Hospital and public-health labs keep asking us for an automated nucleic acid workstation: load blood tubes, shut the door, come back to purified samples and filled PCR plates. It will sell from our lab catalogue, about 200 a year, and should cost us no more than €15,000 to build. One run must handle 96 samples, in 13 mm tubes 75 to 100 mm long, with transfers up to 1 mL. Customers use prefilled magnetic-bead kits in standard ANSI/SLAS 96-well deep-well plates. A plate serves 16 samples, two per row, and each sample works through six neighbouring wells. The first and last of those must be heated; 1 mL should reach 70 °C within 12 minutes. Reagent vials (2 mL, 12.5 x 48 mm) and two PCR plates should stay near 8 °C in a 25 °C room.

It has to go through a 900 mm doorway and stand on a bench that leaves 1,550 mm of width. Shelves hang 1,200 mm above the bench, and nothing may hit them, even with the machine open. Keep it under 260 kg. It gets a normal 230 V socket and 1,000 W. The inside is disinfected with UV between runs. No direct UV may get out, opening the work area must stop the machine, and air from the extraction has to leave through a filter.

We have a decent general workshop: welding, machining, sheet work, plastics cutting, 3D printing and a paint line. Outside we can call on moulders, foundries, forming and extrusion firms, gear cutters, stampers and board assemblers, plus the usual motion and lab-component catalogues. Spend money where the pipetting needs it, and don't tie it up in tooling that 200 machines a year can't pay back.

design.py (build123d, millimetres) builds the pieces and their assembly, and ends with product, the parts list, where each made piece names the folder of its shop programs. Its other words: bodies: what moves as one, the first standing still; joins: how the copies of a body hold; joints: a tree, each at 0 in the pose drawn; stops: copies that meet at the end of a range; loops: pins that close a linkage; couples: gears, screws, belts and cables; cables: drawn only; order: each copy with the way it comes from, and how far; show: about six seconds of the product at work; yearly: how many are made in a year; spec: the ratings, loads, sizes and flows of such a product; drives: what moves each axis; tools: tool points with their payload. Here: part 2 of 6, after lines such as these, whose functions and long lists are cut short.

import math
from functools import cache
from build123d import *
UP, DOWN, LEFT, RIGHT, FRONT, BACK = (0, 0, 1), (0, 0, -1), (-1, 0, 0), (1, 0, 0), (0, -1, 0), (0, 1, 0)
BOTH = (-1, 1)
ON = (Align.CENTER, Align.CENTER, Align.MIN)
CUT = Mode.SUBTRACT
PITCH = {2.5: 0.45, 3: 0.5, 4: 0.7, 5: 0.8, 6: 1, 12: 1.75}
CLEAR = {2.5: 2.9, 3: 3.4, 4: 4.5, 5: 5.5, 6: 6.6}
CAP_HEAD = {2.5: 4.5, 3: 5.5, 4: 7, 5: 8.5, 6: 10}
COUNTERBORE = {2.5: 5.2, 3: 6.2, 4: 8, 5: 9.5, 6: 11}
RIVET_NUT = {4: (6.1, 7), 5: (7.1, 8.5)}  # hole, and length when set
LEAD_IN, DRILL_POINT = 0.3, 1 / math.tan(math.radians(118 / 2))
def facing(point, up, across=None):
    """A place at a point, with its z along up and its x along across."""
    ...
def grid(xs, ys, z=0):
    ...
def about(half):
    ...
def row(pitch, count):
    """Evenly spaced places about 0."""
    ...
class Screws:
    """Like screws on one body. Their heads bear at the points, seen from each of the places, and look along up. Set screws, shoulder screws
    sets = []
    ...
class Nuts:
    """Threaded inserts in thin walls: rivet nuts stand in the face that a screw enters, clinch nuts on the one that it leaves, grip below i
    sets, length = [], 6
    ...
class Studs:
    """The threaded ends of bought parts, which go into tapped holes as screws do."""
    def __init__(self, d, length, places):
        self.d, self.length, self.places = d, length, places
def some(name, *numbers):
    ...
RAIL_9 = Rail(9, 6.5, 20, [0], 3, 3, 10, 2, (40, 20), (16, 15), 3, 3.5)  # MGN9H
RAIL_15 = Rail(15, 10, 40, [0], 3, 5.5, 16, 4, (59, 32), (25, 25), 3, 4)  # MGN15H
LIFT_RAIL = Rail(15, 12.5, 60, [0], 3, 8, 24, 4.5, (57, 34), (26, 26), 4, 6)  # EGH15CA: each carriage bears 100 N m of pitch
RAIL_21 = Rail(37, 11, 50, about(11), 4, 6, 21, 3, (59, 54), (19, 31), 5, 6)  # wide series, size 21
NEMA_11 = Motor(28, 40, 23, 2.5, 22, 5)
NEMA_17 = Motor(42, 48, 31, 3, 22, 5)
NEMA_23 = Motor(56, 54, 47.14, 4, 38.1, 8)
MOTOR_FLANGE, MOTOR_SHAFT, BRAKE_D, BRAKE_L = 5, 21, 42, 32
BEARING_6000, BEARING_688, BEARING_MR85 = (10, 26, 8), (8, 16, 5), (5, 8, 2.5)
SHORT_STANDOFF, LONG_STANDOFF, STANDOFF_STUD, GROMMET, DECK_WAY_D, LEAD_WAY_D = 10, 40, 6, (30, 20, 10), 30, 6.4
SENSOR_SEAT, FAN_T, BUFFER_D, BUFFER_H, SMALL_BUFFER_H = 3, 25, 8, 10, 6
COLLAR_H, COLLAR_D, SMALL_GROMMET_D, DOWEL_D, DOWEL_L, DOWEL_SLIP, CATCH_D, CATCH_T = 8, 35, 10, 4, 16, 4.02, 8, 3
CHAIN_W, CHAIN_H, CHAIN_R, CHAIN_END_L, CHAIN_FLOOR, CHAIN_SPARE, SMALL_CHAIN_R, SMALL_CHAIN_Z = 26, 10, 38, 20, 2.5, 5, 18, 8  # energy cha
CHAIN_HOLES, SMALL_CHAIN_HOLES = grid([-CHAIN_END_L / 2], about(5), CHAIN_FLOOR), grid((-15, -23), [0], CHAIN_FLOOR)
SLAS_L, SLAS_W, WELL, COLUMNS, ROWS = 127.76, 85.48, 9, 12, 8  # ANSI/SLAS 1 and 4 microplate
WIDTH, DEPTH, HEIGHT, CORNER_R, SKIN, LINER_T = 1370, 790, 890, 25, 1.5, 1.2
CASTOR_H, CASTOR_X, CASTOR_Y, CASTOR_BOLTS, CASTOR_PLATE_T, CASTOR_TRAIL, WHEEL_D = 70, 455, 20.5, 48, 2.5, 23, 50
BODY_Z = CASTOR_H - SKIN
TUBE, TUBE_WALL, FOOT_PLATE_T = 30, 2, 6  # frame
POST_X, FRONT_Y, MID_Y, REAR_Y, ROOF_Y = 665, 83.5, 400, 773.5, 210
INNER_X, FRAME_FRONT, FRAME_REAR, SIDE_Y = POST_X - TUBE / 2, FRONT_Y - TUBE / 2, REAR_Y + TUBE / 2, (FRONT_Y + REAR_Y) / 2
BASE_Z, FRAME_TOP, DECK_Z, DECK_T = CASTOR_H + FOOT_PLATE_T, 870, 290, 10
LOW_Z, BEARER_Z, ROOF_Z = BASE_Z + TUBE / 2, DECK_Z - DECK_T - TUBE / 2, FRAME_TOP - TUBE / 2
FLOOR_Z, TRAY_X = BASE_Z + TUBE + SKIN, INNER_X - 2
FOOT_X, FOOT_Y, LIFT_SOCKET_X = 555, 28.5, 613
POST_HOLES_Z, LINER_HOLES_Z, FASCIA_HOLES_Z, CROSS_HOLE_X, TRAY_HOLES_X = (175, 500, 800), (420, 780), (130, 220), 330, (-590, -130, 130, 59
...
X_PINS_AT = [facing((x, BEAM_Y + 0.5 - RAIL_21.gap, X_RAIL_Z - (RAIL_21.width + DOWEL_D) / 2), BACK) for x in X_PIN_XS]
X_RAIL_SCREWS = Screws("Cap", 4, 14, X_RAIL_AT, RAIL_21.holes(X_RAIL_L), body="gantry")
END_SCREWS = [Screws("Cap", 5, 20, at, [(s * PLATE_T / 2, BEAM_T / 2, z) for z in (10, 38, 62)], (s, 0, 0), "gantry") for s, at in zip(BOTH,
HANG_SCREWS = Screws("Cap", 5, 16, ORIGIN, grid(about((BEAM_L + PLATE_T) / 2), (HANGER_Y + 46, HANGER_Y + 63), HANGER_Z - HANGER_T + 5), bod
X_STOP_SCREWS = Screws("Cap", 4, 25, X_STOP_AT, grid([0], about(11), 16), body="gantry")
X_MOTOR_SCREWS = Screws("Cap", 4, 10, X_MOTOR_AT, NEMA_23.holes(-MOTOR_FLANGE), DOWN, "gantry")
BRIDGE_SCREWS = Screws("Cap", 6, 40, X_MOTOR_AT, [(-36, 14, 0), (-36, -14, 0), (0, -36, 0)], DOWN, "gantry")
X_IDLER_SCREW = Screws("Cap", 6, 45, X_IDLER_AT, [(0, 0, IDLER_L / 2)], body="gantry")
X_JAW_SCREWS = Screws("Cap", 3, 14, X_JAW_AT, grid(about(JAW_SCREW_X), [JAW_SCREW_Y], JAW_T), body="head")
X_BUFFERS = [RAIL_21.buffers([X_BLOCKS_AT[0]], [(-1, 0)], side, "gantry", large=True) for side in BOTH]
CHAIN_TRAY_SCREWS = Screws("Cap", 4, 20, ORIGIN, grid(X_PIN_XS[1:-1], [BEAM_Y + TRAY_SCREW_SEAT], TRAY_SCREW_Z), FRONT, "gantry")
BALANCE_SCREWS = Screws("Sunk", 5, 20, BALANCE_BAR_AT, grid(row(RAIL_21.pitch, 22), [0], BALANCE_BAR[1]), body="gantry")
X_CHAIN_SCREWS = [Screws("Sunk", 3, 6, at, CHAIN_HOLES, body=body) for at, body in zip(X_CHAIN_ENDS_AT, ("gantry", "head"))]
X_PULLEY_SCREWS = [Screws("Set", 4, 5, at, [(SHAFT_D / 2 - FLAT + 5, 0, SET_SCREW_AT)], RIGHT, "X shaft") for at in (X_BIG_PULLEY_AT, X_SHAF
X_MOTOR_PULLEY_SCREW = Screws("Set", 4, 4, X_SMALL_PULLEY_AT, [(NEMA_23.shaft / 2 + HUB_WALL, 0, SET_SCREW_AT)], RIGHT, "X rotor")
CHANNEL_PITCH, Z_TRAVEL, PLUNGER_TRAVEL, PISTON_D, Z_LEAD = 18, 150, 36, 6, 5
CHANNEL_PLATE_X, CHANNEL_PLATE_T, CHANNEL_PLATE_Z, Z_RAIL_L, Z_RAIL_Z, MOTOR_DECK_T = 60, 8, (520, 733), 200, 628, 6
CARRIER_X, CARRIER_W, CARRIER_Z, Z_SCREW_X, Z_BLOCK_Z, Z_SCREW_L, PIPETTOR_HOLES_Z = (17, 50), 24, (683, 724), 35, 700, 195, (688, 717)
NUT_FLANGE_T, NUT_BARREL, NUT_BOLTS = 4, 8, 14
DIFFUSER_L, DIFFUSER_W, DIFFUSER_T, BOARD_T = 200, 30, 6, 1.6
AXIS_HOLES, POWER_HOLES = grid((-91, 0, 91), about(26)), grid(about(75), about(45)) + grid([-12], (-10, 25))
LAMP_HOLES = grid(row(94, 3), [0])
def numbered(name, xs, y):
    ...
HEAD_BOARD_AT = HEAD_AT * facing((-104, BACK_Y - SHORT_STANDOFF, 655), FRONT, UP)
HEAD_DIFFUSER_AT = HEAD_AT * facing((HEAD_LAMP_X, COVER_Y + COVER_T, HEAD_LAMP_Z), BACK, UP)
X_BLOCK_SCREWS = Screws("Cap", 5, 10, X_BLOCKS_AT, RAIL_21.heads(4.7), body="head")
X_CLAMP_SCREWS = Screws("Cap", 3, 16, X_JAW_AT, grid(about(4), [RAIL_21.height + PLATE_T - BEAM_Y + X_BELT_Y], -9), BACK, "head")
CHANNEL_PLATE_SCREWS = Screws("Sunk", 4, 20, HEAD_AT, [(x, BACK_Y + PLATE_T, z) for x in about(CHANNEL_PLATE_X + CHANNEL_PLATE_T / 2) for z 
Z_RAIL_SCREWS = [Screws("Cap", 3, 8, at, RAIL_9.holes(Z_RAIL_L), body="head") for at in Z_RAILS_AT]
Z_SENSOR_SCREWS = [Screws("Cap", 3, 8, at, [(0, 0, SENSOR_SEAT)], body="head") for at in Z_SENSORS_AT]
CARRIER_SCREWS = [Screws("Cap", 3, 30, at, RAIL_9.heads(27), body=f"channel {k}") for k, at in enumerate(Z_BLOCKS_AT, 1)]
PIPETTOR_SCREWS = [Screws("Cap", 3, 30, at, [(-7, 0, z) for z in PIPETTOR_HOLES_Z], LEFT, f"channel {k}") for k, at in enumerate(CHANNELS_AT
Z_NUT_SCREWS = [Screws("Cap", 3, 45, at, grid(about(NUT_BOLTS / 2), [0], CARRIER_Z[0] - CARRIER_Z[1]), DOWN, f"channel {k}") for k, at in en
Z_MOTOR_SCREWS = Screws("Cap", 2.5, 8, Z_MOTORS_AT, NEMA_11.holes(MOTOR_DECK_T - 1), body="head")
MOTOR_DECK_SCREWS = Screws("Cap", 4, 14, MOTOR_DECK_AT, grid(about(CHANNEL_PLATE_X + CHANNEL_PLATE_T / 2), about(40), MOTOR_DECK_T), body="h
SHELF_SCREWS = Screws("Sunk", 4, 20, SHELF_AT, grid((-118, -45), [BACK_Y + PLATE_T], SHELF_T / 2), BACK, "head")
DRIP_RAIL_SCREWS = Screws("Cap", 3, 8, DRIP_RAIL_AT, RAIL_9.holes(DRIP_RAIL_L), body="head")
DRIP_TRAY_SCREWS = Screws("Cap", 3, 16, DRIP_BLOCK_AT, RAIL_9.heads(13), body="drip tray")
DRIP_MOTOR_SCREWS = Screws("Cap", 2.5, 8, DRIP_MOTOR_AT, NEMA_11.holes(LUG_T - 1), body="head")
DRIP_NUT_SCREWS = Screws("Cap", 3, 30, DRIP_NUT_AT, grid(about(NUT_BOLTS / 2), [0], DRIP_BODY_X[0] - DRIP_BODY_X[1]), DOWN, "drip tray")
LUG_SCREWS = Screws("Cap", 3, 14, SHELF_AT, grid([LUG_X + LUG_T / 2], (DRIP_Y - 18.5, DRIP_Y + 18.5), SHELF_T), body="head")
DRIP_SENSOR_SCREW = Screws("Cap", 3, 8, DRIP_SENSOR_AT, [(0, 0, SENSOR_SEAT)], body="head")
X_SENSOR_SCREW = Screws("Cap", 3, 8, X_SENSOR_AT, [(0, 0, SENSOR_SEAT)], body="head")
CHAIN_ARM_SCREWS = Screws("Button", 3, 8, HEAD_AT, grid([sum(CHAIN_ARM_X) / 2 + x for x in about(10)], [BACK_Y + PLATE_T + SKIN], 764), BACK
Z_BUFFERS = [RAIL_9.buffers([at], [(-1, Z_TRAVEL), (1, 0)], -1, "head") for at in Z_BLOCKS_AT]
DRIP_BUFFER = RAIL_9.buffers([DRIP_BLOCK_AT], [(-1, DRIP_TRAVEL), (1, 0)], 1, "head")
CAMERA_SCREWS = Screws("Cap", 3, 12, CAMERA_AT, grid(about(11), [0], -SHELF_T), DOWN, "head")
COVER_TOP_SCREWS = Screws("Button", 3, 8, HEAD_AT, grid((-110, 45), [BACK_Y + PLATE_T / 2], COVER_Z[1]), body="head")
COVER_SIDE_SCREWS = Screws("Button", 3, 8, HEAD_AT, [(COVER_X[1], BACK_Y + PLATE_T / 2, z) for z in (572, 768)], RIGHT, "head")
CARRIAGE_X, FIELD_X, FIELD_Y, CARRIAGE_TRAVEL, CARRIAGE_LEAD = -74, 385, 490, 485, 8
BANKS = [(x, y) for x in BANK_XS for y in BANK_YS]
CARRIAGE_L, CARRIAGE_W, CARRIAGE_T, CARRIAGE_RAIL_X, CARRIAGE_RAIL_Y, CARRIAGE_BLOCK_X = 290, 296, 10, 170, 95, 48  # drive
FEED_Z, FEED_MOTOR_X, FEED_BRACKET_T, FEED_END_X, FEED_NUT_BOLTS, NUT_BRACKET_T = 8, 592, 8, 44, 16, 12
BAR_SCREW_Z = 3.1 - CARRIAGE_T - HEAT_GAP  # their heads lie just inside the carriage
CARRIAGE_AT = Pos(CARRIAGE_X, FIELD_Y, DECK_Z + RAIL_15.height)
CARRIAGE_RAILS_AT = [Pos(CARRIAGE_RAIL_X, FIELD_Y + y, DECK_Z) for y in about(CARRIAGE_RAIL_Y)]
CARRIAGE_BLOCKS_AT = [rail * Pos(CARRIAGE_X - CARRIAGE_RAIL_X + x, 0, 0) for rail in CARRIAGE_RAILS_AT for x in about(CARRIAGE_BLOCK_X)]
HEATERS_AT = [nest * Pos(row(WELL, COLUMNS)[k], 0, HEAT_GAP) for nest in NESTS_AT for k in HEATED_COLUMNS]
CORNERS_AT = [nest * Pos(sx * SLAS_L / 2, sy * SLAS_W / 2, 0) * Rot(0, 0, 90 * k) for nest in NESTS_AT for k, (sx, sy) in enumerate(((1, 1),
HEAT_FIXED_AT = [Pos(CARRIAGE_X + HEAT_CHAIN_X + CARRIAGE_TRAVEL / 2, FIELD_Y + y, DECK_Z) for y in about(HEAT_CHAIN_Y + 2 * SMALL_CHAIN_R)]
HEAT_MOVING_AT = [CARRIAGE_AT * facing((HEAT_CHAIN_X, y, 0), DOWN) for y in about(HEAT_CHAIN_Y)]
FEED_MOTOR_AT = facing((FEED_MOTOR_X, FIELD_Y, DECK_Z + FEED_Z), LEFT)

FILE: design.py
FEED_NUT_AT = facing((CARRIAGE_X + CARRIAGE_L / 2 + NUT_BRACKET_T, FIELD_Y, DECK_Z + FEED_Z), RIGHT)
CARRIAGE_SENSOR_AT = Pos(CARRIAGE_X - 70, FIELD_Y + CARRIAGE_RAIL_Y - 22, DECK_Z)

CARRIAGE_RAIL_SCREWS = Screws("Cap", 3, 12, CARRIAGE_RAILS_AT, RAIL_15.holes(LONG_RAIL_L))
CARRIAGE_SCREWS = Screws("Cap", 3, 10, CARRIAGE_BLOCKS_AT, RAIL_15.heads(6.5), body="carriage")
BAR_SCREWS = Screws("Cap", 3, 16, HEATERS_AT, grid([0], about(3 * WELL), BAR_SCREW_Z), DOWN, "carriage")
CORNER_SCREWS = Screws("Cap", 3, 14, CORNERS_AT, [(-4.5, -4.5, 3.5 - CARRIAGE_T)], DOWN, "carriage")
HEAT_CHAIN_SCREWS = [Screws("Sunk", 3, 8, places, SMALL_CHAIN_HOLES, body=body) for places, body in ((HEAT_FIXED_AT, "frame"), (HEAT_MOVING_AT, "carriage"))]
FEED_MOTOR_SCREWS = Screws("Cap", 3, 12, FEED_MOTOR_AT, NEMA_17.holes(FEED_BRACKET_T))
FEED_BRACKET_SCREWS = Screws("Cap", 4, 20, DECK_AT, grid([FEED_MOTOR_X - FEED_BRACKET_T / 2], (FIELD_Y - 32, FIELD_Y + 32), -DECK_T), DOWN)
FEED_END_SCREWS = Screws("Cap", 4, 16, DECK_AT, grid([FEED_END_X - 6], (FIELD_Y - 12, FIELD_Y + 12), -DECK_T), DOWN)
FEED_NUT_SCREWS = Screws("Cap", 3, 12, FEED_NUT_AT, grid([0], about(FEED_NUT_BOLTS / 2), NUT_FLANGE_T), body="carriage")
NUT_BRACKET_SCREWS = Screws("Cap", 4, 20, FEED_NUT_AT, grid([RAIL_15.height + CARRIAGE_T / 2 - FEED_Z], about(16)), body="carriage")
CARRIAGE_BUFFERS = RAIL_15.buffers([at * Pos(CARRIAGE_BLOCK_X, 0, 0) for at in CARRIAGE_BLOCKS_AT[::2]], [(-1, CARRIAGE_BLOCK_X), (1, CARRIAGE_TRAVEL + CARRIAGE_BLOCK_X)], 1)
CARRIAGE_SENSOR_SCREW = Screws("Cap", 3, 8, CARRIAGE_SENSOR_AT, [(0, 0, SENSOR_SEAT)])

# ---- Extractor, from the middle of the spindle field
FIELD_AT = Pos(FIELD_X, FIELD_Y, 0)
SLEEVE_REACH, SLEEVE_TRAVEL, MAGNET_DIP, LIFT_LEAD, ROD_ROWS = 82, 84, 42, 4, 6 * WELL  # at their reach the spindles take the sleeves out of the wells
MAGNET_TRAVEL = SLEEVE_TRAVEL + MAGNET_DIP  # the rods follow the sleeves, and stay in the spindles; dipped they collect, and 13 further, with the sleeves raised, they push them off
MODULE, SPINDLE_TEETH, WHEEL_TEETH, GEAR_W, GEAR_Z, BACKLASH, DRIVEN_SPINDLE = 0.5, 18, 90, 5, 2, 0.05, 3
TRAY_Z, TRAY_FLOOR, GEAR_ROOM, LID_T, TRAY_W, LID_W, BOX_L, FRAME_W, FRAME_FRONT_Y = 464, 6, 14, 8, 110, 88, 94, 282, -156
LID_Z = TRAY_Z + TRAY_FLOOR + GEAR_ROOM
SPINDLE_D, SPINDLE_BORE, SPINDLE_NOSE, SPINDLE_COLLAR, SLEEVE_L, SLEEVE_D, SLEEVE_GRIP = 4.98, 4.1, 16, 6, 50, 5.6, 8
NOSE_D, NOSE_CONE, SPINDLE_MOUTH, MOUTH_ANGLE, TOP_EASE = 4.7, 1, 4.5, 30, 0.05
SLEEVE_COLLAR, SLEEVE_COLLAR_L, SLEEVE_MOUTH, SLEEVE_FUNNEL, SLEEVE_FOOT = 8, 12.5, 7.2, 2.5, 3  # collar and foot centre it in its well within 0.2, and the funnel catches a nose 1.2 aside
SLEEVE_TIP, SLEEVE_BORE, SLEEVE_FLOOR = 4.4, 3.4, 0.6
ROD_D, ROD_SEAT, ROD_SHANK, ROD_SHANK_L, ROD_L = 3.7, 3, 2.97, 7.5, 65
MAGNET_D, MAGNET_L, MAGNET_SEAT, MAGNET_HELD = 3, 40, 3.05, 8  # its upper pole stays above the lysate, so that the beads gather at the sleeve's tip alone
LEAD_EXIT, LEAD_NOTCH = (16, 7, 10), (22, 12)  # of the spin motors: wide, proud and long; and their way past the magnet frame
NECK_D, NECK_BORE, NECK_H, COLLAR_LOW, COLLAR_RIM, COLLAR_SLOPE, COLLAR_PRESS = 16, 13, 30, 2 - DECK_T, 2, 4, 0.06  # of the collars round the lift screws
RACK_T, HOLDER_Z, HOLDER_T, RIM_T, WHEEL_WALL = 8, 560, 10, 16, 6
D_FLAT, D_FLAT_L = 0.5, 15  # the standard D shaft of a NEMA 17 motor, on whose flat the wheel's set screw bears
TOWER_Y, TOWER_W, TOWER_T, TOWER_TOP, LIFT_RAIL_X, LIFT_RAIL_L, BRACKET_T, BRACKET_H, BRACKET_BLOCK = 218, 260, 20, 632, 90, 300, 16, 60, 32
BRACKET_Y = TOWER_Y - LIFT_RAIL.height
LIFT_X, LIFT_Y, BALL_NUT_D, BALL_NUT_BOLTS, BALL_FLANGE_T, LIFT_SENSOR_ZS = 35, 162, 22, 30, 8, (455, 605)
BALL_SCREW_D, JOURNAL_PLAY, JOURNAL_LEAD = 12, 0.03, 0.8  # the journals slip into the top bearings, so that no press force goes through the motors
SPIN_Y = row(WELL, ROWS)[DRIVEN_SPINDLE]
BANK_SPINDLES = [(x, y) for x in about(ROD_ROWS / 2) for y in row(WELL, ROWS)]
SPINDLES = [(bx + x, by + y) for bx, by in BANKS for x, y in BANK_SPINDLES]
DOWELS, TRAY_DOWELS, RACK_DOWELS = grid(about(LID_W / 2 - 5), [0]), grid(about(TRAY_W / 2 - 5), [0]), [(s * 14, s * 35, 0) for s in BOTH]
BRACKET_DOWELS = grid(about(LIFT_RAIL_X), [-BRACKET_T / 2])

TRAY_AT, LID_AT, HOLDER_AT = FIELD_AT * Pos(0, 0, TRAY_Z), FIELD_AT * Pos(0, 0, LID_Z), FIELD_AT * Pos(0, 0, HOLDER_Z)
TRAYS_AT, LIDS_AT = [[place * Pos(x, y, 0) for x, y in BANKS] for place in (TRAY_AT, LID_AT)]
SPINDLES_AT = [TRAY_AT * Pos(x, y, TRAY_FLOOR) * Rot(0, 0, k % 2 * 180 / SPINDLE_TEETH) for k, (x, y) in enumerate(SPINDLES)]
SPIN_MOTORS_AT = [LID_AT * facing((x, y + SPIN_Y, LID_T), DOWN) for x, y in BANKS]
WHEELS_AT = [TRAY_AT * Pos(x, y + SPIN_Y, TRAY_FLOOR + GEAR_Z) * Rot(0, 0, 180 * (x < 0)) for x, y in BANKS]
SPIN_ROTORS_AT = [at * Rot(0, 0, 180 * (x < 0)) for at, (x, _) in zip(SPIN_MOTORS_AT, BANKS)]
RACKS_AT = [HOLDER_AT * Pos(x, y, 0) for x, y in BANKS]
TOWER_AT = FIELD_AT * Pos(0, TOWER_Y, DECK_Z)
LIFT_RAILS_AT = [FIELD_AT * facing((x, TOWER_Y, TOWER_TOP - LIFT_RAIL_L / 2), FRONT, UP) for x in about(LIFT_RAIL_X)]
SLEEVE_BRACKET_AT = FIELD_AT * Pos(0, BRACKET_Y, LID_Z)
MAGNET_BRACKET_AT = FIELD_AT * Pos(0, BRACKET_Y, HOLDER_Z + HOLDER_T) * Rot(0, 180, 0)
SLEEVE_BLOCKS_AT, MAGNET_BLOCKS_AT = [[FIELD_AT * facing((x, TOWER_Y, z), FRONT, UP) for x in about(LIFT_RAIL_X)] for z in (LID_Z - BRACKET_BLOCK, HOLDER_Z + HOLDER_T + BRACKET_BLOCK)]
LIFT_MOTORS_AT = [FIELD_AT * Pos(x, LIFT_Y, DECK_Z - DECK_T) for x in about(LIFT_X)]
SCREW_COLLARS_AT = [FIELD_AT * Pos(x, LIFT_Y, DECK_Z) for x in about(LIFT_X)]
BALL_NUTS_AT = [FIELD_AT * Pos(x, LIFT_Y, z) for x, z in zip(about(LIFT_X), (LID_Z, HOLDER_Z))]
TOP_BRIDGE_AT = FIELD_AT * Pos(0, LIFT_Y, TOWER_TOP)
LIFT_BEARINGS_AT = [TOP_BRIDGE_AT * Pos(x, 0, PLATE_T - BEARING_688[2]) for x in about(LIFT_X)]
LIFT_SENSORS_AT = [FIELD_AT * facing((23 - LIFT_RAIL_X, TOWER_Y, z), FRONT, UP) for z in LIFT_SENSOR_ZS]
LID_DOWELS_AT, TRAY_DOWELS_AT, RACK_DOWELS_AT, BRACKET_DOWELS_AT = [[place * Pos(x, y, -DOWEL_L / 2) for place in places for x, y, _ in points]
                                                                    for places, points in ((LIDS_AT, DOWELS), (LIDS_AT, TRAY_DOWELS), (RACKS_AT, RACK_DOWELS), ((SLEEVE_BRACKET_AT, MAGNET_BRACKET_AT), BRACKET_DOWELS))]

TRAY_SCREWS = Screws("Cap", 4, 16, LIDS_AT, grid(about(TRAY_W / 2 - 5), about(30), LID_T), body="sleeve frame")
LID_SCREWS = [Screws("Cap", 3, 14, at, grid(about(LID_W / 2 - 5), about(32), LID_T), body="sleeve frame") for at in LIDS_AT]
SPIN_MOTOR_SCREWS = [Screws("Cap", 3, 8, at, NEMA_17.holes(LID_T - 3.5), body="sleeve frame") for at in SPIN_MOTORS_AT]
WHEEL_SCREWS = [Screws("Set", 3, 6, at, [(NEMA_17.shaft / 2 - D_FLAT + WHEEL_WALL, 0, GEAR_W + 3)], RIGHT, f"spin rotor {k}") for k, at in enumerate(WHEELS_AT, 1)]
RACK_SCREWS = Screws("Cap", 4, 16, RACKS_AT, grid([0], about(35), HOLDER_T), body="magnet frame")
SLEEVE_HOLDER_SCREWS = Screws("Cap", 5, 20, SLEEVE_BRACKET_AT, grid(row(62, 3), [-BRACKET_T / 2], LID_T), body="sleeve frame")
HOLDER_SCREWS = Screws("Cap", 5, 20, MAGNET_BRACKET_AT, grid(row(62, 3), [-BRACKET_T / 2], HOLDER_T), body="magnet frame")
SLEEVE_BLOCK_SCREWS = Screws("Cap", 4, 16, SLEEVE_BLOCKS_AT, LIFT_RAIL.heads(11), body="sleeve frame")
MAGNET_BLOCK_SCREWS = Screws("Cap", 4, 16, MAGNET_BLOCKS_AT, LIFT_RAIL.heads(11), body="magnet frame")
LIFT_RAIL_SCREWS = Screws("Cap", 3, 16, LIFT_RAILS_AT, LIFT_RAIL.holes(LIFT_RAIL_L))
TOWER_SCREWS = Screws("Cap", 6, 25, TOWER_AT, grid(row(74, 4), [TOWER_T / 2], -DECK_T), DOWN)
LIFT_MOTOR_SCREWS = Screws("Cap", 4, 14, LIFT_MOTORS_AT, NEMA_23.holes(-MOTOR_FLANGE), DOWN)
BALL_NUT_SCREWS = [Screws("Cap", 4, 16, at, grid(about(BALL_NUT_BOLTS / 2), [0], t), body=body) for at, t, body in zip(BALL_NUTS_AT, (LID_T, HOLDER_T), ("sleeve frame", "magnet frame"))]
TOP_BRIDGE_SCREWS = Screws("Sunk", 5, 20, TOP_BRIDGE_AT, grid(row(50, 3), [TOWER_Y + TOWER_T / 2 - LIFT_Y], PLATE_T))
LIFT_BUFFERS = LIFT_RAIL.buffers(SLEEVE_BLOCKS_AT, [(-1, SLEEVE_TRAVEL)], 1)
LIFT_SENSOR_SCREWS = Screws("Cap", 3, 8, LIFT_SENSORS_AT, [(0, 0, SENSOR_SEAT)])

# ---- Cabin
CABIN_X, CABIN_W, CABIN_Y, CABIN_REAR, CABIN_H, CABIN_FRONT_T, ICON_X, ICON_Z = 372, 420, 258, DEPTH - 2, 358, 3, 367, 556
GASKET_T, GASKET_W, CABIN_SILL, HOOD_LIP, HATCH, HATCH_Z = 1.5, 12, 122, 20, (380, 184), 230  # the black front pulls off its magnets, above the cold cover
HOOD_Y = CABIN_Y + CABIN_FRONT_T + GASKET_T
CABIN_FEET_Y, GATE_W, GATE_H = ((275, 338), (642, 665)), 304, 95
PORTAL_X, PORTAL_T, PORTAL_W, PORTAL_H, SHUTTER_T, SHUTTER_TRAVEL, SHUTTER_RAIL_Y, SHUTTER_SCREW_Y = 178, 8, 340, 302, 3, 97, -10, 30
SHUTTER_X, PORTAL_TOP = PORTAL_X - RAIL_9.height, DECK_Z + PORTAL_H

HOOD_AT, CABIN_FRAME_AT = Pos(CABIN_X, HOOD_Y, DECK_Z + CABIN_H), Pos(CABIN_X, HOOD_Y, DECK_Z)
CABIN_FRONT_AT = facing((CABIN_X, CABIN_Y + CABIN_FRONT_T, DECK_Z), FRONT)
CABIN_DIFFUSER_AT = facing((ICON_X, CABIN_Y + CABIN_FRONT_T, ICON_Z), BACK)
DIFFUSERS_AT = [HEAD_DIFFUSER_AT, CABIN_DIFFUSER_AT]
LAMP_BOARDS_AT = [at * Pos(0, 0, DIFFUSER_T + SHORT_STANDOFF + BOARD_T) * Rot(180, 0, 0) for at in DIFFUSERS_AT]
PORTAL_AT = Pos(PORTAL_X, FIELD_Y, DECK_Z)
SHUTTER_AT = Pos(SHUTTER_X, FIELD_Y, DECK_Z + GATE_H + 3)
SHUTTER_RAIL_AT = PORTAL_AT * facing((0, SHUTTER_RAIL_Y, PORTAL_H - 2 - Z_RAIL_L / 2), LEFT)
SHUTTER_BLOCK_AT = SHUTTER_RAIL_AT * Pos(75, 0, 0)
SHUTTER_CARRIER_AT = Pos(SHUTTER_X + CARRIER_X[1] - Z_SCREW_X, FIELD_Y + SHUTTER_SCREW_Y, PORTAL_TOP - CHANNEL_PLATE_Z[1] + CARRIER_Z[1]) * Rot(0, 0, 180)
SHUTTER_PLATE_AT = Pos(SHUTTER_CARRIER_AT.position.X, FIELD_Y + SHUTTER_SCREW_Y, PORTAL_TOP)
SHUTTER_MOTOR_AT = SHUTTER_PLATE_AT * facing((0, 0, MOTOR_DECK_T), DOWN)
SHUTTER_SENSOR_AT = PORTAL_AT * facing((0, SHUTTER_RAIL_Y - 16, 270), LEFT)
SHORT_LAMPS_AT = [PORTAL_AT * facing((PORTAL_T, -100, 125), RIGHT, BACK), facing((WASTE_LAMP_X, WASTE_LAMP_Y, DECK_Z - DECK_T), DOWN, BACK)]

HOOD_SCREWS = Screws("Button", 4, 8, DECK_AT, grid((CABIN_X - CABIN_W / 2 - 8, CABIN_X + CABIN_W / 2 + 8), [sum(ys) / 2 for ys in CABIN_FEET_Y], LINER_T))

CABIN_FRAME_SCREWS = [Screws("Button", 4, 8, CABIN_FRAME_AT, [(s * CABIN_W / 2, 13, z) for z in (40, 300)], (s, 0, 0)) for s in BOTH]
SILL_SCREWS = Screws("Cap", 4, 8, CABIN_FRAME_AT, grid(about(150), [0], CABIN_SILL - CAP_HEAD[4] / 2), FRONT)  # the front stands on their heads
PORTAL_SCREWS = Screws("Cap", 4, 20, PORTAL_AT, grid([PORTAL_T / 2], about((PORTAL_W + GATE_W) / 4), -DECK_T), DOWN)
SHUTTER_RAIL_SCREWS = Screws("Cap", 3, 8, SHUTTER_RAIL_AT, RAIL_9.holes(Z_RAIL_L))
SHUTTER_SCREWS = Screws("Sunk", 3, 6, SHUTTER_BLOCK_AT, RAIL_9.heads(SHUTTER_T), body="cabin door")
SHUTTER_CARRIER_SCREWS = Screws("Cap", 3, 30, SHUTTER_CARRIER_AT * facing((CHANNEL_PLATE_X - Z_SCREW_X, 0, Z_BLOCK_Z - CARRIER_Z[1]), LEFT), RAIL_9.heads(27), body="cabin door")
SHUTTER_NUT_SCREWS = Screws("Cap", 3, 45, SHUTTER_CARRIER_AT, grid(about(NUT_BOLTS / 2), [0], CARRIER_Z[0] - CARRIER_Z[1]), DOWN, "cabin door")
SHUTTER_MOTOR_SCREWS = Screws("Cap", 2.5, 8, SHUTTER_MOTOR_AT, NEMA_11.holes(MOTOR_DECK_T - 1))
SHUTTER_PLATE_SCREWS = Screws("Cap", 4, 14, PORTAL_AT, grid([PORTAL_T / 2], (SHUTTER_SCREW_Y - 23, SHUTTER_SCREW_Y + 23), PORTAL_H + MOTOR_DECK_T))
SHUTTER_BUFFER = RAIL_9.buffers([SHUTTER_BLOCK_AT], [(-1, SHUTTER_TRAVEL)], -1)
SHUTTER_SENSOR_SCREW = Screws("Cap", 3, 8, SHUTTER_SENSOR_AT, [(0, 0, SENSOR_SEAT)])
SHORT_LAMP_SCREWS = [Screws("Button", 4, 8, at, grid(about(SHORT_LAMP_L / 2 - 6), [0], 2)) for at in SHORT_LAMPS_AT]

# ---- Deck fittings
BAY_H, BAY_T, BAY_FOOT = 118, 2, 15
SAMPLE_X, SAMPLE_Y, SAMPLE_NOTCH = (-563, -243), (75, 661), (-315, 326)
LANE_X, LANE_PITCH, LANES, TUBE_Y, TUBE_PITCH, TUBES, LANE_PLATE_T, LANE_DEEP, LANE_Y = -396, 23, 6, 260, CHANNEL_PITCH, 16, 8, 4, (70, 428)
RACK_W, RACK_H, RACK_Y, RACK_FLOOR, SAMPLE_TUBE_L, CODE_SLOT_W, CODE_SLOT_Z = 20, 70, (52, 416), 6, 100, 8, 16
LANE_STOP, CATCH_Z = (LANES * LANE_PITCH, 10, 12), 6  # a magnet at the end of each lane draws its rack home with 7 N
BAY_LID, BAY_LID_X, BAY_LID_Y, PORT_X, PORT_Y, CHUTE, CHUTE_SEAT = (233, 180), -385, 520, -285, 372, (30, 80, 1.5), 3
TIP_BAY_X, TIP_BAY_Y, TIP_BAY_H, TIP_XS, TIP_YS, TIP_HOLDER_T = (-311, 100), (92, 323), 112, (-237, -104, 29), (262, 167), 6
TIP_POSTS, SMALL_TIP_L = grid((-303, -170.5, -37.5, 93), [sum(TIP_YS) / 2 + y for y in row(TIP_YS[0] - TIP_YS[1], 3)]), 50  # a post under each corner of each holder
COLD_X, COLD_Y, REAGENT_X, REAGENT_PITCH, REAGENT_Y, PCR_XS, PCR_Y = (104, 598), (92, 256), 121, LANE_PITCH, 157, (325, 458), 165
COLD_PLATE_X, COLD_PLATE_Y, COLD_PLATE_T, NEST_DEEP, REAGENT_RACK, PCR_HOLDER_H = (108, 530), (96, 240), 12, 2, (20, 112, 40), 37
REAGENT_FLOOR, REAGENT_TUBE, KEEPER_T = 3, (12.5, 48), 1.5  # a 2 mL vial passes 5 under the cover
SINK_W, SINK_L, SINK_H, SINK_BASE, FIN_T, PELTIER, PELTIER_T, COOLER_BOLTS = 160, 110, 34, 8, 1.8, 40, 4, 71.5
COOLER_X, COLD_LIFT, COLD_BLOCK_T, GUTTER_DEEP, DUCT_W, DUCT_T = 345, 50, 10, 4, 86, 1
COLD_TOP, SINK_TOP = DECK_Z + COLD_LIFT + COLD_PLATE_T, COLD_LIFT - COLD_BLOCK_T - PELTIER_T
SPILL_X, SPILL_Y, SPILL_W = (CARRIAGE_X - CARRIAGE_L / 2, 562), CARRIAGE_W / 2 - 4, 16  # a gutter under the carriage's edges leads a spill to the condensate box
LIFT_ISLAND = (132, 62)  # it parts, and runs round the lift motors
DRAIN_THREAD, DRAIN_PITCH, DRAIN_HEX, DRAIN_TAIL = 10, 1, (14, 5), 20  # hose barb M10 x 1

LANES_AT = Pos(LANE_X, 0, DECK_Z)
SAMPLE_RACKS_AT = [Pos(LANE_X + x, TUBE_Y, DECK_Z + LANE_PLATE_T - LANE_DEEP) for x in row(LANE_PITCH, LANES)]
SAMPLE_COVER_AT = COLD_COVER_AT = Pos(0, 0, DECK_Z + BAY_H)
GRATING_AT, BAY_LID_AT = Pos(LANE_X, TUBE_Y, DECK_Z + BAY_H), Pos(BAY_LID_X, BAY_LID_Y, DECK_Z + BAY_H)
LID_KNOB_AT = BAY_LID_AT * Pos(BAY_LID[0] / 2 - 9, 12 - BAY_LID[1] / 2, SKIN)
CHUTE_AT = Pos(PORT_X, PORT_Y, DECK_Z - CHUTE_SEAT)
TIP_BAY_AT = Pos(0, 0, DECK_Z + TIP_BAY_H)
TIP_HOLDERS_AT = [TIP_BAY_AT * Pos(x, y, 0) for y in TIP_YS for x in TIP_XS]
COLD_PLATE_AT = Pos(0, 0, COLD_TOP)
COLD_STANDOFFS_AT = [Pos(x, y, DECK_Z) for x, y in ((116, 232), (253, 104), (520, 104), (520, 232))]
REAGENT_RACKS_AT = [Pos(REAGENT_X + k * REAGENT_PITCH, REAGENT_Y, COLD_TOP - NEST_DEEP) for k in range(6)]
PCR_HOLDERS_AT = [Pos(x, PCR_Y, COLD_TOP - NEST_DEEP) for x in PCR_XS]
SINK_AT = Pos(COOLER_X, PCR_Y, DECK_Z + SINK_TOP)
PROBES = Studs(4, STANDOFF_STUD, [COLD_PLATE_AT * facing((250, COLD_PLATE_Y[1], -7.5), BACK), SINK_AT * facing((60, SINK_L / 2, -SINK_BASE / 2), BACK)])
DUCTS_AT = [Pos(COOLER_X, PCR_Y, FLOOR_Z) * Rot(0, 0, turn) for turn in (0, 180)]
TIP_POSTS_AT = [DECK_AT * Pos(p) for p in TIP_POSTS]
LANE_STOPS_AT = [LANES_AT * Pos(0, RACK_Y[1], LANE_PLATE_T), COLD_PLATE_AT * Pos(REAGENT_X + (LANES - 1) / 2 * REAGENT_PITCH, REAGENT_Y + REAGENT_RACK[1] / 2, 0)]
CATCHES_AT = [at * facing((x, 0, CATCH_Z), BACK) for at in LANE_STOPS_AT for x in row(LANE_PITCH, LANES)]
COOLER_FAN_AT = facing((COOLER_X, PCR_Y, DECK_Z - DECK_T), DOWN)
READER, READER_HOLES, READER_FEET_AT = (40, 24, 40), tuple(grid(about(14), [0])), [Pos(-538, 110, DECK_Z), Pos(64, 112, DECK_Z)]
READERS_AT = [foot * Pos(0, 0, LONG_STANDOFF) for foot in READER_FEET_AT]  # level with the middle of the labels
READER_STANDOFFS_AT = [at * facing(p, DOWN) for at in READERS_AT for p in READER_HOLES]
DRAIN = (170, HOSE_Y)
HOSE_END_Z = FLOOR_Z + DRIP_BOX_H + 12
DRAIN_AT = facing((*DRAIN, COLD_TOP - COLD_PLATE_T), DOWN)
DECK_WAYS = {"gantry": (-600, 735), "cabin": (535, 700), "portal": (205, 680), "carriage": (0, 548), "samples": (-520, 170), "tips": (62, 180), "cold bay": (560, 165),
             **numbered("door lock", about(LOCK_X + 2), 160), **{f"heaters {k}": (205, FIELD_Y + y) for k, y in enumerate(about(59), 1)}, "drain": DRAIN}

LANE_SCREWS = Screws("Sunk", 4, 16, LANES_AT, grid(about(76), (110, 390), LANE_PLATE_T))
LANE_STOP_SCREWS = [Screws("Cap", 3, 16, at, grid(about(2 * LANE_PITCH), [LANE_STOP[1] / 2], LANE_STOP[2] - 3)) for at in LANE_STOPS_AT]
KEEPERS = Screws("Sunk", 4, 8, CATCHES_AT[:LANES], [(0, 0, 0)])  # steel, in the sample racks' ends
TIP_POST_SCREWS = Screws("Button", 4, 8, TIP_BAY_AT, TIP_POSTS)
DUCT_SCREWS = Screws("Button", 4, 8, DUCTS_AT, grid(about(25), [-DUCT_W / 2 - 9], DUCT_T))
SAMPLE_COVER_SCREWS = Screws("Button", 4, 8, DECK_AT, grid([SAMPLE_X[0] - 8], (120, 370, 620), BAY_T) + grid([SAMPLE_X[1] + 8], (360, 620), BAY_T))
GRATING_SCREWS = Screws("Button", 3, 5, GRATING_AT, grid(about(58), about(151), SKIN))
BAY_LID_SCREWS = Screws("Button", 3, 5, BAY_LID_AT, grid(about(80), [BAY_LID[1] / 2 - 6], SKIN))
TIP_BAY_SCREWS = Screws("Button", 4, 8, DECK_AT, grid((-170, 60), (TIP_BAY_Y[0] - 8, TIP_BAY_Y[1] + 8), BAY_T))
COLD_COVER_SCREWS = Screws("Button", 4, 8, DECK_AT, grid((270, 415, 560), [COLD_Y[0] - 8], BAY_T) + [(COLD_X[1] + 8, 220, BAY_T)])
COLD_PLATE_SCREWS = Screws("Sunk", 4, 20, COLD_STANDOFFS_AT, [(0, 0, COLD_LIFT + COLD_PLATE_T)])
SINK_SCREWS = Screws("Cap", 3, 30, SINK_AT, grid(about(73), about(49), COLD_LIFT - SINK_TOP + COLD_PLATE_T - 3.5))
COOLER_FAN_SCREWS = Screws("Cap", 4, 35, COOLER_FAN_AT, grid(about(COOLER_BOLTS / 2), about(COOLER_BOLTS / 2), FAN_T))
READER_SCREWS = Screws("Cap", 4, 16, READER_FEET_AT, [(x, y, -DECK_T) for x, y, _ in READER_HOLES], DOWN)

# ---- Electrics on the floor
SUPPLY_24, SUPPLY_12, COMPUTER, DRIVE, TAG_T = (115, 215, 30), (97, 159, 30), (200, 150, 45), (118, 75, 34), 0.8
SUPPLIES_AT = [FLOOR_AT * Pos(x, 608, 0) for x in (-520, -390)]
SUPPLY_12_AT, COMPUTER_AT = FLOOR_AT * Pos(-265, 608, 0), FLOOR_AT * Pos(480, 330, 0)
DRIVES_AT = [FLOOR_AT * Pos(100, y, 0) for y in (380, 475, 570, 665)]  # X, Y, sleeve lift, magnet lift
POWER_BOARD_AT, RELAY_BOARD_AT = [FLOOR_AT * Pos(x, y, SHORT_STANDOFF) * Rot(0, 0, 90) for x, y in ((-120, 600), (-90, 400))]
AXIS_BOARDS_AT = [HEAD_BOARD_AT, *[FLOOR_AT * Pos(x, 560, SHORT_STANDOFF) * Rot(0, 0, 90) for x in (270, 480)]]  # head, carriage and cabin door, spin


def feet(size):
    """The tapped holes under a boxed unit."""
    return grid(about(size[0] / 2 - 15), about(size[1] / 2 - 15))


UNIT_SCREWS = [Screws("Button", 4, 6, [p * Pos(0, 0, -SKIN) for p in places], feet(size), DOWN) for places, size in ((SUPPLIES_AT, SUPPLY_24), ([SUPPLY_12_AT], SUPPLY_12), ([COMPUTER_AT], COMPUTER), (DRIVES_AT, DRIVE))]
EARTH_SCREWS = [Screws("Button", 4, 8, FLOOR_AT, grid((-600, -575), [740], -SKIN), DOWN), Screws("Button", 4, 8, LEFT_COVER_AT, [(0, 690, 128)], LEFT), Screws("Button", 4, 8, REAR_AT, [(-600, SKIN, 135)], BACK)]
EARTH_TAGS_AT = [place * Pos(0, 0, -SKIN - TAG_T) for s in EARTH_SCREWS for place in s.places]
HEAD_STANDOFFS_AT = [HEAD_BOARD_AT * Pos(x, y, -SHORT_STANDOFF) for x, y, _ in AXIS_HOLES]
FLOOR_STANDOFFS_AT = [at * Pos(x, y, -SHORT_STANDOFF) for at, holes in ((POWER_BOARD_AT, POWER_HOLES), (RELAY_BOARD_AT, POWER_HOLES), *[(at, AXIS_HOLES) for at in AXIS_BOARDS_AT[1:]]) for x, y, _ in holes]
LAMP_STANDOFFS_AT = [[at * Pos(x, y, DIFFUSER_T) for x, y, _ in LAMP_HOLES] for at in DIFFUSERS_AT]
BOARD_SCREWS = [Screws("Button", 3, 6, places, [(0, 0, SHORT_STANDOFF + BOARD_T)], body=body) for places, body in zip((HEAD_STANDOFFS_AT, FLOOR_STANDOFFS_AT, *LAMP_STANDOFFS_AT), ("head", "frame", "head", "frame"))]

# ---- Threads in tube walls and sheet
TRAY_NUTS = [Nuts("Rivet", 5, s.places, grip, some("Cross tube", *tubes * len(TRAY_HOLES_X))) for s, grip, tubes in ((FLOOR_SCREWS, SKIN, (1, 2)), (DECK_SCREWS, DECK_T, (3, 4)))]
REAR_NUTS = Nuts("Rivet", 4, REAR_SCREWS.places, 2 * SKIN, some("Post", 2, 2, 2, 4, 4, 4) + some("Roof tube", 2) * len(REAR_XS) + some("Cross tube", 2) * len(REAR_XS))
LINER_NUTS = [Nuts("Rivet", 4, s.places, LINER_T, some("Post", 2 * k - 1, 2 * k - 1) + some("Mid post", k, k)) for k, s in enumerate(LINER_SCREWS, 1)]
FRONT_NUTS = [Nuts("Rivet", 4, COVER_STANDOFFS_AT, 0, some("Post", 1, 1, 3, 3)), Nuts("Rivet", 4, SCREEN_PLATE_SCREWS.places, SKIN, [*some("Cross tube", 1, 3), "Post-3"])]
ROOF_NUTS = [Nuts("Rivet", 4, ROOF_LAMP_SCREWS.places, 2, some("Roof tube", 1) * 4), Nuts("Rivet", 4, ROOF_ANGLE_SCREWS.places, SKIN, some("Roof tube", 1) * 4), Nuts("Rivet", 4, STRIP_SCREWS.places, SKIN, some("Roof tube", 1, 2))]
PAD_NUTS = [Nuts("Rivet", 5, s.places, PAD_T, some("Side tube", k, k)) for k, s in enumerate(PAD_SCREWS, 1)]
STRUT_NUTS = [Nuts("Rivet", 5, s.places, STRUT_PAD_T, some("Mid post", k, k)) for k, s in enumerate(STRUT_PAD_SCREWS, 1)]
BROW_NUTS = Nuts("Rivet", 4, BROW_SCREWS.places, SKIN, some("Door rail", 2) * 4, "door")
KEY_NUTS = Nuts("Rivet", 4, KEY_SCREWS.places, KEY_T, some("Door rail", 1) * 4, "door")
FLOOR_NUTS = Nuts("Clinch", 3, FLOOR_STANDOFFS_AT, SKIN, ["Floor-1"] * len(FLOOR_STANDOFFS_AT))
SHEET_NUTS = [Nuts("Clinch", 4, s.places, t + SKIN, ["Floor-1"] * len(s.places)) for s, t in ((WASTE_CABIN_SCREWS, WASTE_T), (DUCT_SCREWS, DUCT_T))]

CABIN_NUTS = [Nuts("Clinch", 4, s.places, t + SKIN, ["Cabin frame-1"] * 2) for s, t in zip((*CABIN_FRAME_SCREWS, SILL_SCREWS), (LINER_T, LINER_T, 0))]
CHAIN_NUTS = [Nuts("Clinch", 3, s.places, CHAIN_FLOOR + SKIN, [host] * 2, s.body) for s, host in zip((*Y_CHAIN_SCREWS, *X_CHAIN_SCREWS), ("Cable strip-1", "Chain shelf-1", "Chain tray-1", "Chain arm-1"))]
CHAIN_TRAY_NUTS = Nuts("Clinch", 4, CHAIN_TRAY_SCREWS.places, BEAM_T - TRAY_SCREW_SEAT + SKIN, ["Chain tray-1"] * len(CHAIN_TRAY_SCREWS.places), "gantry")
INLET_NUTS = Nuts("Clinch", 3, INLET_SCREWS.places, 3 + SKIN, ["Left cover-1"] * 2)
EXHAUST_NUTS = [Nuts("Clinch", 4, s.places, grip + SKIN, ["Rear panel-1"] * 4) for s, grip in ((EXHAUST_SCREWS, FAN_T), (FILTER_SCREWS, FILTER_GRIP))]
SAMPLE_NUTS = [Nuts("Clinch", d, places, SKIN + BAY_T, ["Sample cover-1"] * len(places)) for d, places in ((3, GRATING_SCREWS.places + BAY_LID_SCREWS.places), (4, [LID_KNOB_AT]))]


# ---- Features that the pieces share
def outline(points):
    """A face through points (x, y) or (x, y, corner radius)."""
    corners, turns = [Vector(*p[:2]) for p in points], []
    for k, (point, corner) in enumerate(zip(points, corners)):
        a, b = (corners[k - 1] - corner).normalized(), (corners[(k + 1) % len(corners)] - corner).normalized()
        r, half = (*point, 0)[2], math.radians(a.get_angle(b)) / 2
        turns.append((corner + a * (r / math.tan(half)), corner + (a + b).normalized() * (r / math.sin(half) - r), corner + b * (r / math.tan(half))) if r else (corner, None, corner))
    edges = []
    for (start, middle, end), following in zip(turns, turns[1:] + turns[:1]):
        edges += [Edge.make_three_point_arc(start, middle, end)] if middle else []
        edges += [Edge.make_line(end, following[0])] if (end - following[0]).length > 1e-6 else []
    return Face(Wire(edges))


def rectangle(xs, ys, r=0):
    return [(xs[0], ys[0], r), (xs[1], ys[0], r), (xs[1], ys[1], r), (xs[0], ys[1], r)]


def centred(w, h, r=0, x=0, y=0):
    return rectangle((x - w / 2, x + w / 2), (y - h / 2, y + h / 2), r)


def slotted(part, at, screws, back, ahead):
    """Clearance holes for screws, drawn out along the piece's x."""
    w = CLEAR[screws.d]
    for p in near(part, at, screws):
        prism(rectangle((p.position.X - back - w / 2, p.position.X + ahead + w / 2), (p.position.Y - w / 2, p.position.Y + w / 2), w / 2), about(screws.length + abs(p.position.Z)), mode=CUT)


def arc_slot(radius, start, sweep, width):
    """A face along an arc about the origin, with round ends."""
    def polar(r, angle):
        return Vector(r, 0).rotate(Axis.Z, angle)

    half, end = width / 2, start + sweep
    arcs = [[polar(radius + s * half, a) for a in (start, start + sweep / 2, end)] for s in BOTH]
    arcs += [[polar(radius - half, a), polar(radius, a) + polar(half, a + turn), polar(radius + half, a)] for a, turn in ((start, -90), (end, 90))]
    return Face(Wire([Edge.make_three_point_arc(*arc) for arc in arcs]))


def inset(points, by):
    """A counter-clockwise outline, drawn in all round."""
    corners, inner = [Vector(*p[:2]) for p in points], []
    for k, corner in enumerate(corners):
        a, b = (corner - corners[k - 1]).normalized(), (corners[(k + 1) % len(corners)] - corner).normalized()
        n, m = Vector(-a.Y, a.X), Vector(-b.Y, b.X)
        moved = corner + (n + m) * (by / (1 + n.dot(m)))
        inner.append((moved.X, moved.Y, points[k][2] - by * math.copysign(1, a.cross(b).Z)))
    return inner


def prism(outlines, span, axis="Z", mode=Mode.ADD):
    """Extrudes one outline, or a list of them, over a span of an axis. Outlines lie in xy, yz or xz."""
    plane, way = {"Z": (Plane.XY.offset(span[0]), UP), "X": (Plane.YZ.offset(span[0]), RIGHT), "Y": (Plane.XZ.offset(-span[0]), BACK)}[axis]
    faces = [outlines] if isinstance(outlines, Face) else [outline(points) for points in (outlines if isinstance(outlines[0], list) else [outlines])]
    faces = [plane.from_local_coords(face) for face in faces]
    extrude(faces, span[1] - span[0], way, mode=mode)


def rounds(d, span, places=((0, 0),), mode=Mode.ADD):
    """Cylinders over a span of z, at points or places."""
    with Locations(*[(p if isinstance(p, Location) else Pos(*p[:2])) * Pos(0, 0, span[0]) for p in places]):
        Cylinder(d / 2, span[1] - span[0], align=ON, mode=mode)


def bores(d, span, places=((0, 0),)):
    rounds(d, span, places, CUT)


def turned(profile, places=((0, 0),), mode=Mode.ADD):
    """Revolves an outline of (radius, z) about z, at points or places."""
    solid = Solid.revolve(Plane.XZ.from_local_coords(outline(profile)), 360, Axis.Z)
    with Locations(*[p if isinstance(p, Location) else Pos(*p) for p in places]):
        add(solid, mode=mode)


def seat(d, depth, places):
    """A bore with a lead-in, down from z = 0 of each place."""
    turned([(0, 0), (d / 2 + LEAD_IN, 0), (d / 2, -LEAD_IN), (d / 2, -depth), (0, -depth)], places, CUT)


def within(at, places):
    """Places in the machine, as the piece that stands at "at" sees them."""
    return [at.inverse() * place for place in places]


def near(part, at, screws):
    box = part.part.bounding_box(optimal=False)
    middles = [(p, (p * Pos(0, 0, -screws.length / 2)).position) for p in within(at, screws.places)]
    return [p for p, m in middles if all(lo - screws.length / 2 <= v <= hi + screws.length / 2 for lo, v, hi in zip(box.min, m, box.max))]


def clearance(part, at, *sets, sunk=0):
    """Clearance holes for screws; countersunk for those that are, and counterbored so far above the head's seat."""
    for s in sets:
        r, head = CLEAR[s.d] / 2, 1.12 * s.d
        mouth = [(0, 0), (head, 0), (r, r - head)] if s.head == "Sunk" else [(0, sunk), (COUNTERBORE[s.d] / 2, sunk), (COUNTERBORE[s.d] / 2, 0), (r, 0)] if sunk else [(0, 0), (r, 0)]
        turned([*mouth, (r, -s.length), (0, -s.length)], near(part, at, s), CUT)


def tapped(part, at, *sets, past=0):
    """Tapped holes for screws: blind, with the tap's run-out and the drill's, or through, so far past the tip."""
    for s in sets:
        r, pitch = s.d / 2, PITCH[s.d]
        thread = -s.length - (past or math.ceil(3 * pitch) / 2)
        end = [(0, thread)] if past else [(r - pitch / 2, thread), (r - pitch / 2, thread - 2 * pitch), (0, thread - 2 * pitch)]
        turned([(0, 0), (r, 0), (r, thread), *end], near(part, at, s), CUT)


def nutted(part, at, *sets):
    """Holes for threaded inserts."""
    for s in sets:
        bores(s.hole, about(3), near(part, at, s))


def flange(start, end, out, up, reach, t, r=None):
    """Folds a flange toward up along the outer edge from start to end, at which the sheet ends toward out."""
    r, start, along, out, up = r or t, Vector(start), Vector(end) - Vector(start), Vector(out), Vector(up)
    plane, way, spare = Plane(start, out, out.cross(up)), along.normalized(), 4 * t
    corner = plane.from_local_coords(outline(rectangle((-r - t, 0), (0, t)))).translate(way * -spare)
    extrude(corner, along.length + 2 * spare, way, mode=CUT)
    section = [(-r - t, 0), (0, 0, r + t), (0, reach), (-t, reach), (-t, t, r), (-r - t, t)]
    extrude(plane.from_local_coords(outline(section)), along.length, way)


def tube(w, h, wall, span, axis, r=3):
    prism(centred(w, h, r), span, axis)
    prism(centred(w - 2 * wall, h - 2 * wall, r - wall), span, axis, CUT)


def hexagon(flats):
    return [(flats / math.sqrt(3) * math.cos(k * math.pi / 3), flats / math.sqrt(3) * math.sin(k * math.pi / 3)) for k in range(6)]


def involute(teeth):
    """The outline of a spur gear with a tooth on +x."""
    pitch, angle = MODULE * teeth / 2, math.radians(20)
    base, root, tip = pitch * math.cos(angle), pitch - 1.25 * MODULE, pitch + MODULE

    def half(r):
        roll = math.acos(min(1, base / r))
        return (math.pi * MODULE / 2 - BACKLASH) / (2 * pitch) + math.tan(angle) - angle - math.tan(roll) + roll

    radii = [root, *([base] if base > root else []), pitch, tip]
    flanks = [(r, -half(r)) for r in radii] + [(r, half(r)) for r in radii[::-1]]
    return [(r * math.cos(a + k * 2 * math.pi / teeth), r * math.sin(a + k * 2 * math.pi / teeth)) for k in range(teeth) for r, a in flanks]


# ---- Frame: a weldment of 30 x 30 x 2 tube
def make_post():
    with BuildPart() as post:
        tube(TUBE, TUBE, TUBE_WALL, (0, FRAME_TOP - BASE_Z), "Z")
        bores(RIVET_NUT[4][0], about(TUBE), [facing((0, 0, z - BASE_Z), BACK) for z in POST_HOLES_Z] + [facing((0, 0, z - BASE_Z), RIGHT) for z in LINER_HOLES_Z])
        for d, way in ((CLEAR[4], FRONT), (COUNTERBORE[4], BACK)):  # the heads pass the rear wall and bear on the front one
            bores(d, (0, TUBE), [facing((0, 0, z - BASE_Z), way) for z in FASCIA_HOLES_Z])
    return post.part


def make_mid_post():
    with BuildPart() as post:
        tube(TUBE, TUBE, TUBE_WALL, (0, FRAME_TOP - TUBE - DECK_Z + DECK_T), "Z")
        for at, liner, pad in zip(MID_POSTS_AT, LINER_NUTS, STRUT_NUTS):
            nutted(post, at, liner, pad)
    return post.part


def make_cross_tube():
    with BuildPart() as bar:
        tube(TUBE, TUBE, TUBE_WALL, about(INNER_X), "X")
        bores(RIVET_NUT[5][0], (0, TUBE), grid(TRAY_HOLES_X, [0]))
        bores(RIVET_NUT[4][0], (0, TUBE), [facing((CROSS_HOLE_X, 0, 0), FRONT), *[facing((x, 0, 0), BACK) for x in REAR_XS]])
        for d, way in ((CLEAR[4], FRONT), (COUNTERBORE[4], BACK)):
            bores(d, (0, TUBE), [facing((x, 0, 0), way) for x in SHORT_PEG_XS])
    return bar.part


def make_roof_tube():
    with BuildPart() as bar:
        tube(TUBE, TUBE, TUBE_WALL, about(INNER_X), "X")
        clearance(bar, ROOF_TUBES_AT[0], Y_BEAM_SCREWS, sunk=TUBE)  # the heads pass the upper wall and bear on the lower one
        nutted(bar, ROOF_TUBES_AT[0], *ROOF_NUTS)
        nutted(bar, ROOF_TUBES_AT[1], REAR_NUTS)
    return bar.part


def make_side_tube():
    with BuildPart() as bar:
        tube(TUBE, TUBE, TUBE_WALL, about((REAR_Y - FRONT_Y - TUBE) / 2), "Y")
        nutted(bar, SIDE_TUBES_AT[0], PAD_NUTS[0])  # these also vent the tubes that carry no pad
    return bar.part


def make_foot_plate():
    with BuildPart() as plate:
        prism(rectangle((CASTOR_X - POST_X - 35, TUBE / 2), (-TUBE / 2, 58), 2), about(FOOT_PLATE_T / 2))
        tapped(plate, FOOT_PLATES_AT[0], CASTOR_SCREWS, COVER_FOOT_SCREWS, past=FOOT_PLATE_T)
        bores(13, about(FOOT_PLATE_T), [(FOOT_X - POST_X, FOOT_Y)])
    return plate.part


def make_lifting_socket():
    with BuildPart() as socket:
        tube(TUBE, 15, TUBE_WALL, about(35), "Y")
    return socket.part


# ---- Covers
def make_floor():
    with BuildPart() as floor:
        prism([(-TRAY_X, FRAME_FRONT, 3), (TRAY_X, FRAME_FRONT, 3), (TRAY_X, DEPTH), (-TRAY_X, DEPTH)], (-SKIN, 0))
        flange((-TRAY_X, DEPTH, 0), (TRAY_X, DEPTH, 0), BACK, DOWN, FLOOR_Z - LOW_Z + 9, SKIN)  # the rear panel's lower edge is screwed down on this
        clearance(floor, FLOOR_AT, REAR_SCREWS, FLOOR_SCREWS, EARTH_SCREWS[0], SWITCH_BLOCK_SCREWS, *UNIT_SCREWS)
        nutted(floor, FLOOR_AT, FLOOR_NUTS, *SHEET_NUTS)
        prism([centred(10, DUCT_W - 8, 5, COOLER_X + x, PCR_Y) for x in row(14, 6)], about(SKIN), mode=CUT)  # the cooler's air inlet
    return floor.part


def side_cover(notch):
    """The right-hand form; below the notch the fascia reaches back into it."""
    rear, front = FASCIA_DEPTH + 2, SIDE_FRONT
    with BuildPart() as cover:
        prism([(rear, BODY_Z), (DEPTH, BODY_Z), (DEPTH, HEIGHT), (front, HEIGHT), (front, notch), (rear, notch)], (-SKIN, 0), "X")
        flange((0, front, HEIGHT), (0, DEPTH, HEIGHT), UP, LEFT, WIDTH / 2 - SEAM_X - 1, SKIN, CORNER_R - SKIN)
        flange((0, rear, BODY_Z), (0, DEPTH - 5, BODY_Z), DOWN, LEFT, TUBE, SKIN)
        flange((0, DEPTH, BODY_Z + 5), (0, DEPTH, HEIGHT - CORNER_R - 5 * SKIN), BACK, LEFT, SIDE_FLANGE, SKIN)
        flange((0, front, max(notch + 3, DECK_Z + 1)), (0, front, HEIGHT - CORNER_R - 5 * SKIN), FRONT, LEFT, SIDE_FLANGE, SKIN)
        clearance(cover, RIGHT_COVER_AT, COVER_FOOT_SCREWS, COVER_FRONT_SCREWS, REAR_SCREWS)
    return cover.part


def make_right_cover():
    with BuildPart() as cover:
        add(side_cover(DOOR_STEP))
        prism([centred(10, length, 5, y, z) for y, z, length in SIDE_SLOTS], about(SKIN), "X", CUT)  # too narrow for a finger
    return cover.part


def make_left_cover():
    with BuildPart() as cover:
        add(side_cover(DOOR_LOW).mirror(Plane.YZ))
        prism(centred(28, 48, 2, INLET_Y, INLET_Z), about(SKIN), "X", CUT)  # IEC 60320 C14 inlet with switch and fuse
        nutted(cover, LEFT_COVER_AT, INLET_NUTS)
        clearance(cover, LEFT_COVER_AT, EARTH_SCREWS[1])
        bores(SOCKET_BARREL + 0.3, about(SKIN), within(LEFT_COVER_AT, LANS_AT))
    return cover.part


def make_top_cover():
    with BuildPart() as cover:
        prism(rectangle(about(SEAM_X), (TOP_FRONT, DEPTH)), (-SKIN, 0))
        for s in BOTH:
            flange((s * SEAM_X, ROOF_Y - 20, 0), (s * SEAM_X, DEPTH - 5, 0), (s, 0, 0), DOWN, HEIGHT - FRAME_TOP, SKIN)
        flange((5 - SEAM_X, DEPTH, 0), (SEAM_X - 5, DEPTH, 0), BACK, DOWN, 48, SKIN)
        clearance(cover, TOP_AT, REAR_SCREWS)
    return cover.part


def make_roof_angle():
    x, y, low = ROOF_ANGLE_L / 2, ROOF_FRONT - SKIN, ROOF_Z - 10 - HEIGHT
    with BuildPart() as angle:  # spot welded under the top cover, it holds its front edge down
        prism(rectangle(about(x), (y, y + 22)), (-2 * SKIN, -SKIN))
        flange((-x, y, -SKIN), (x, y, -SKIN), FRONT, DOWN, -low - SKIN, SKIN)
        prism(rectangle(about(APRON_X), (APRON_Z - HEIGHT, low + 5), 5), (y, ROOF_FRONT), "Y")  # shades the brow's seams from the UV lamps
        clearance(angle, TOP_AT, ROOF_ANGLE_SCREWS)
    return angle.part


def make_rear_panel():
    x, top, r = WIDTH / 2 - SKIN, HEIGHT - SKIN, CORNER_R - SKIN
    with BuildPart() as panel:
        prism([(-x, CASTOR_H, 5), (x, CASTOR_H, 5), (x, top, r), (-x, top, r)], (0, SKIN), "Y")
        clearance(panel, REAR_AT, REAR_SCREWS, EARTH_SCREWS[2])
        nutted(panel, REAR_AT, *EXHAUST_NUTS)
        bores(116, about(SKIN), within(REAR_AT, [EXHAUST_AT]))
        prism([centred(6, 90, 3, x - 380, INLET_Z) for x in row(18, 20)], (0, SKIN), "Y", CUT)
    return panel.part


def make_left_liner():
    front = SIDE_FRONT + 4
    with BuildPart() as liner:
        prism(rectangle((front, LINER_Y - 3), (LEDGE_Z - LINER_T, LINER_TOP)), (0, LINER_T), "X")
        flange((0, front, LEDGE_Z - LINER_T), (0, LINER_Y - 3, LEDGE_Z - LINER_T), DOWN, RIGHT, LEDGE_W, LINER_T)
        flange((LEDGE_W, front, LEDGE_Z), (LEDGE_W, LINER_Y - 3, LEDGE_Z), RIGHT, DOWN, 30, LINER_T)
        prism(rectangle((MID_Y - 28, MID_Y + 50), (435, 768), 5), (0, LINER_T), "X", CUT)
        clearance(liner, LEFT_LINER_AT, LINER_SCREWS[0])
    return liner.part


def make_right_liner():
    with BuildPart() as liner:
        add(make_left_liner().mirror(Plane.YZ))
    return liner.part


def make_back_liner():
    (left, right), top = BACK_LINER_X, BACK_LINER_TOP - DECK_Z
    with BuildPart() as liner:
        prism(rectangle((left, right), (0, top)), (0, LINER_T), "Y")
        flange((left, 0, 0), (right, 0, 0), DOWN, BACK, 22, LINER_T)
        flange((left, 0, top), (right, 0, top), UP, BACK, 22, LINER_T, 3)
        clearance(liner, BACK_LINER_AT, BACK_LINER_SCREWS)
    return liner.part


def spill_gutter():
    """A ring under the carriage's edges, with a second ring round the lift motors."""
    (left, right), half, (wide, deep) = SPILL_X, SPILL_W / 2, LIFT_ISLAND

    def ring(grow):
        xs, ys = (left - grow, right + grow), (FIELD_Y - SPILL_Y - grow, FIELD_Y + SPILL_Y + grow)
        bay, turn = [FIELD_X + x for x in about(wide / 2 + SPILL_W)], FIELD_Y + LIFT_Y + math.copysign(deep / 2 + SPILL_W, grow)
        corners = rectangle(xs, ys, half)
        return outline([*corners[:3], (bay[1], ys[1], half), (bay[1], turn, half), (bay[0], turn, half), (bay[0], ys[1], half), corners[3]])

    return Face(ring(half).outer_wire(), [ring(-half).outer_wire(), outline(centred(wide, deep, half, FIELD_X, FIELD_Y + LIFT_Y)).outer_wire()])
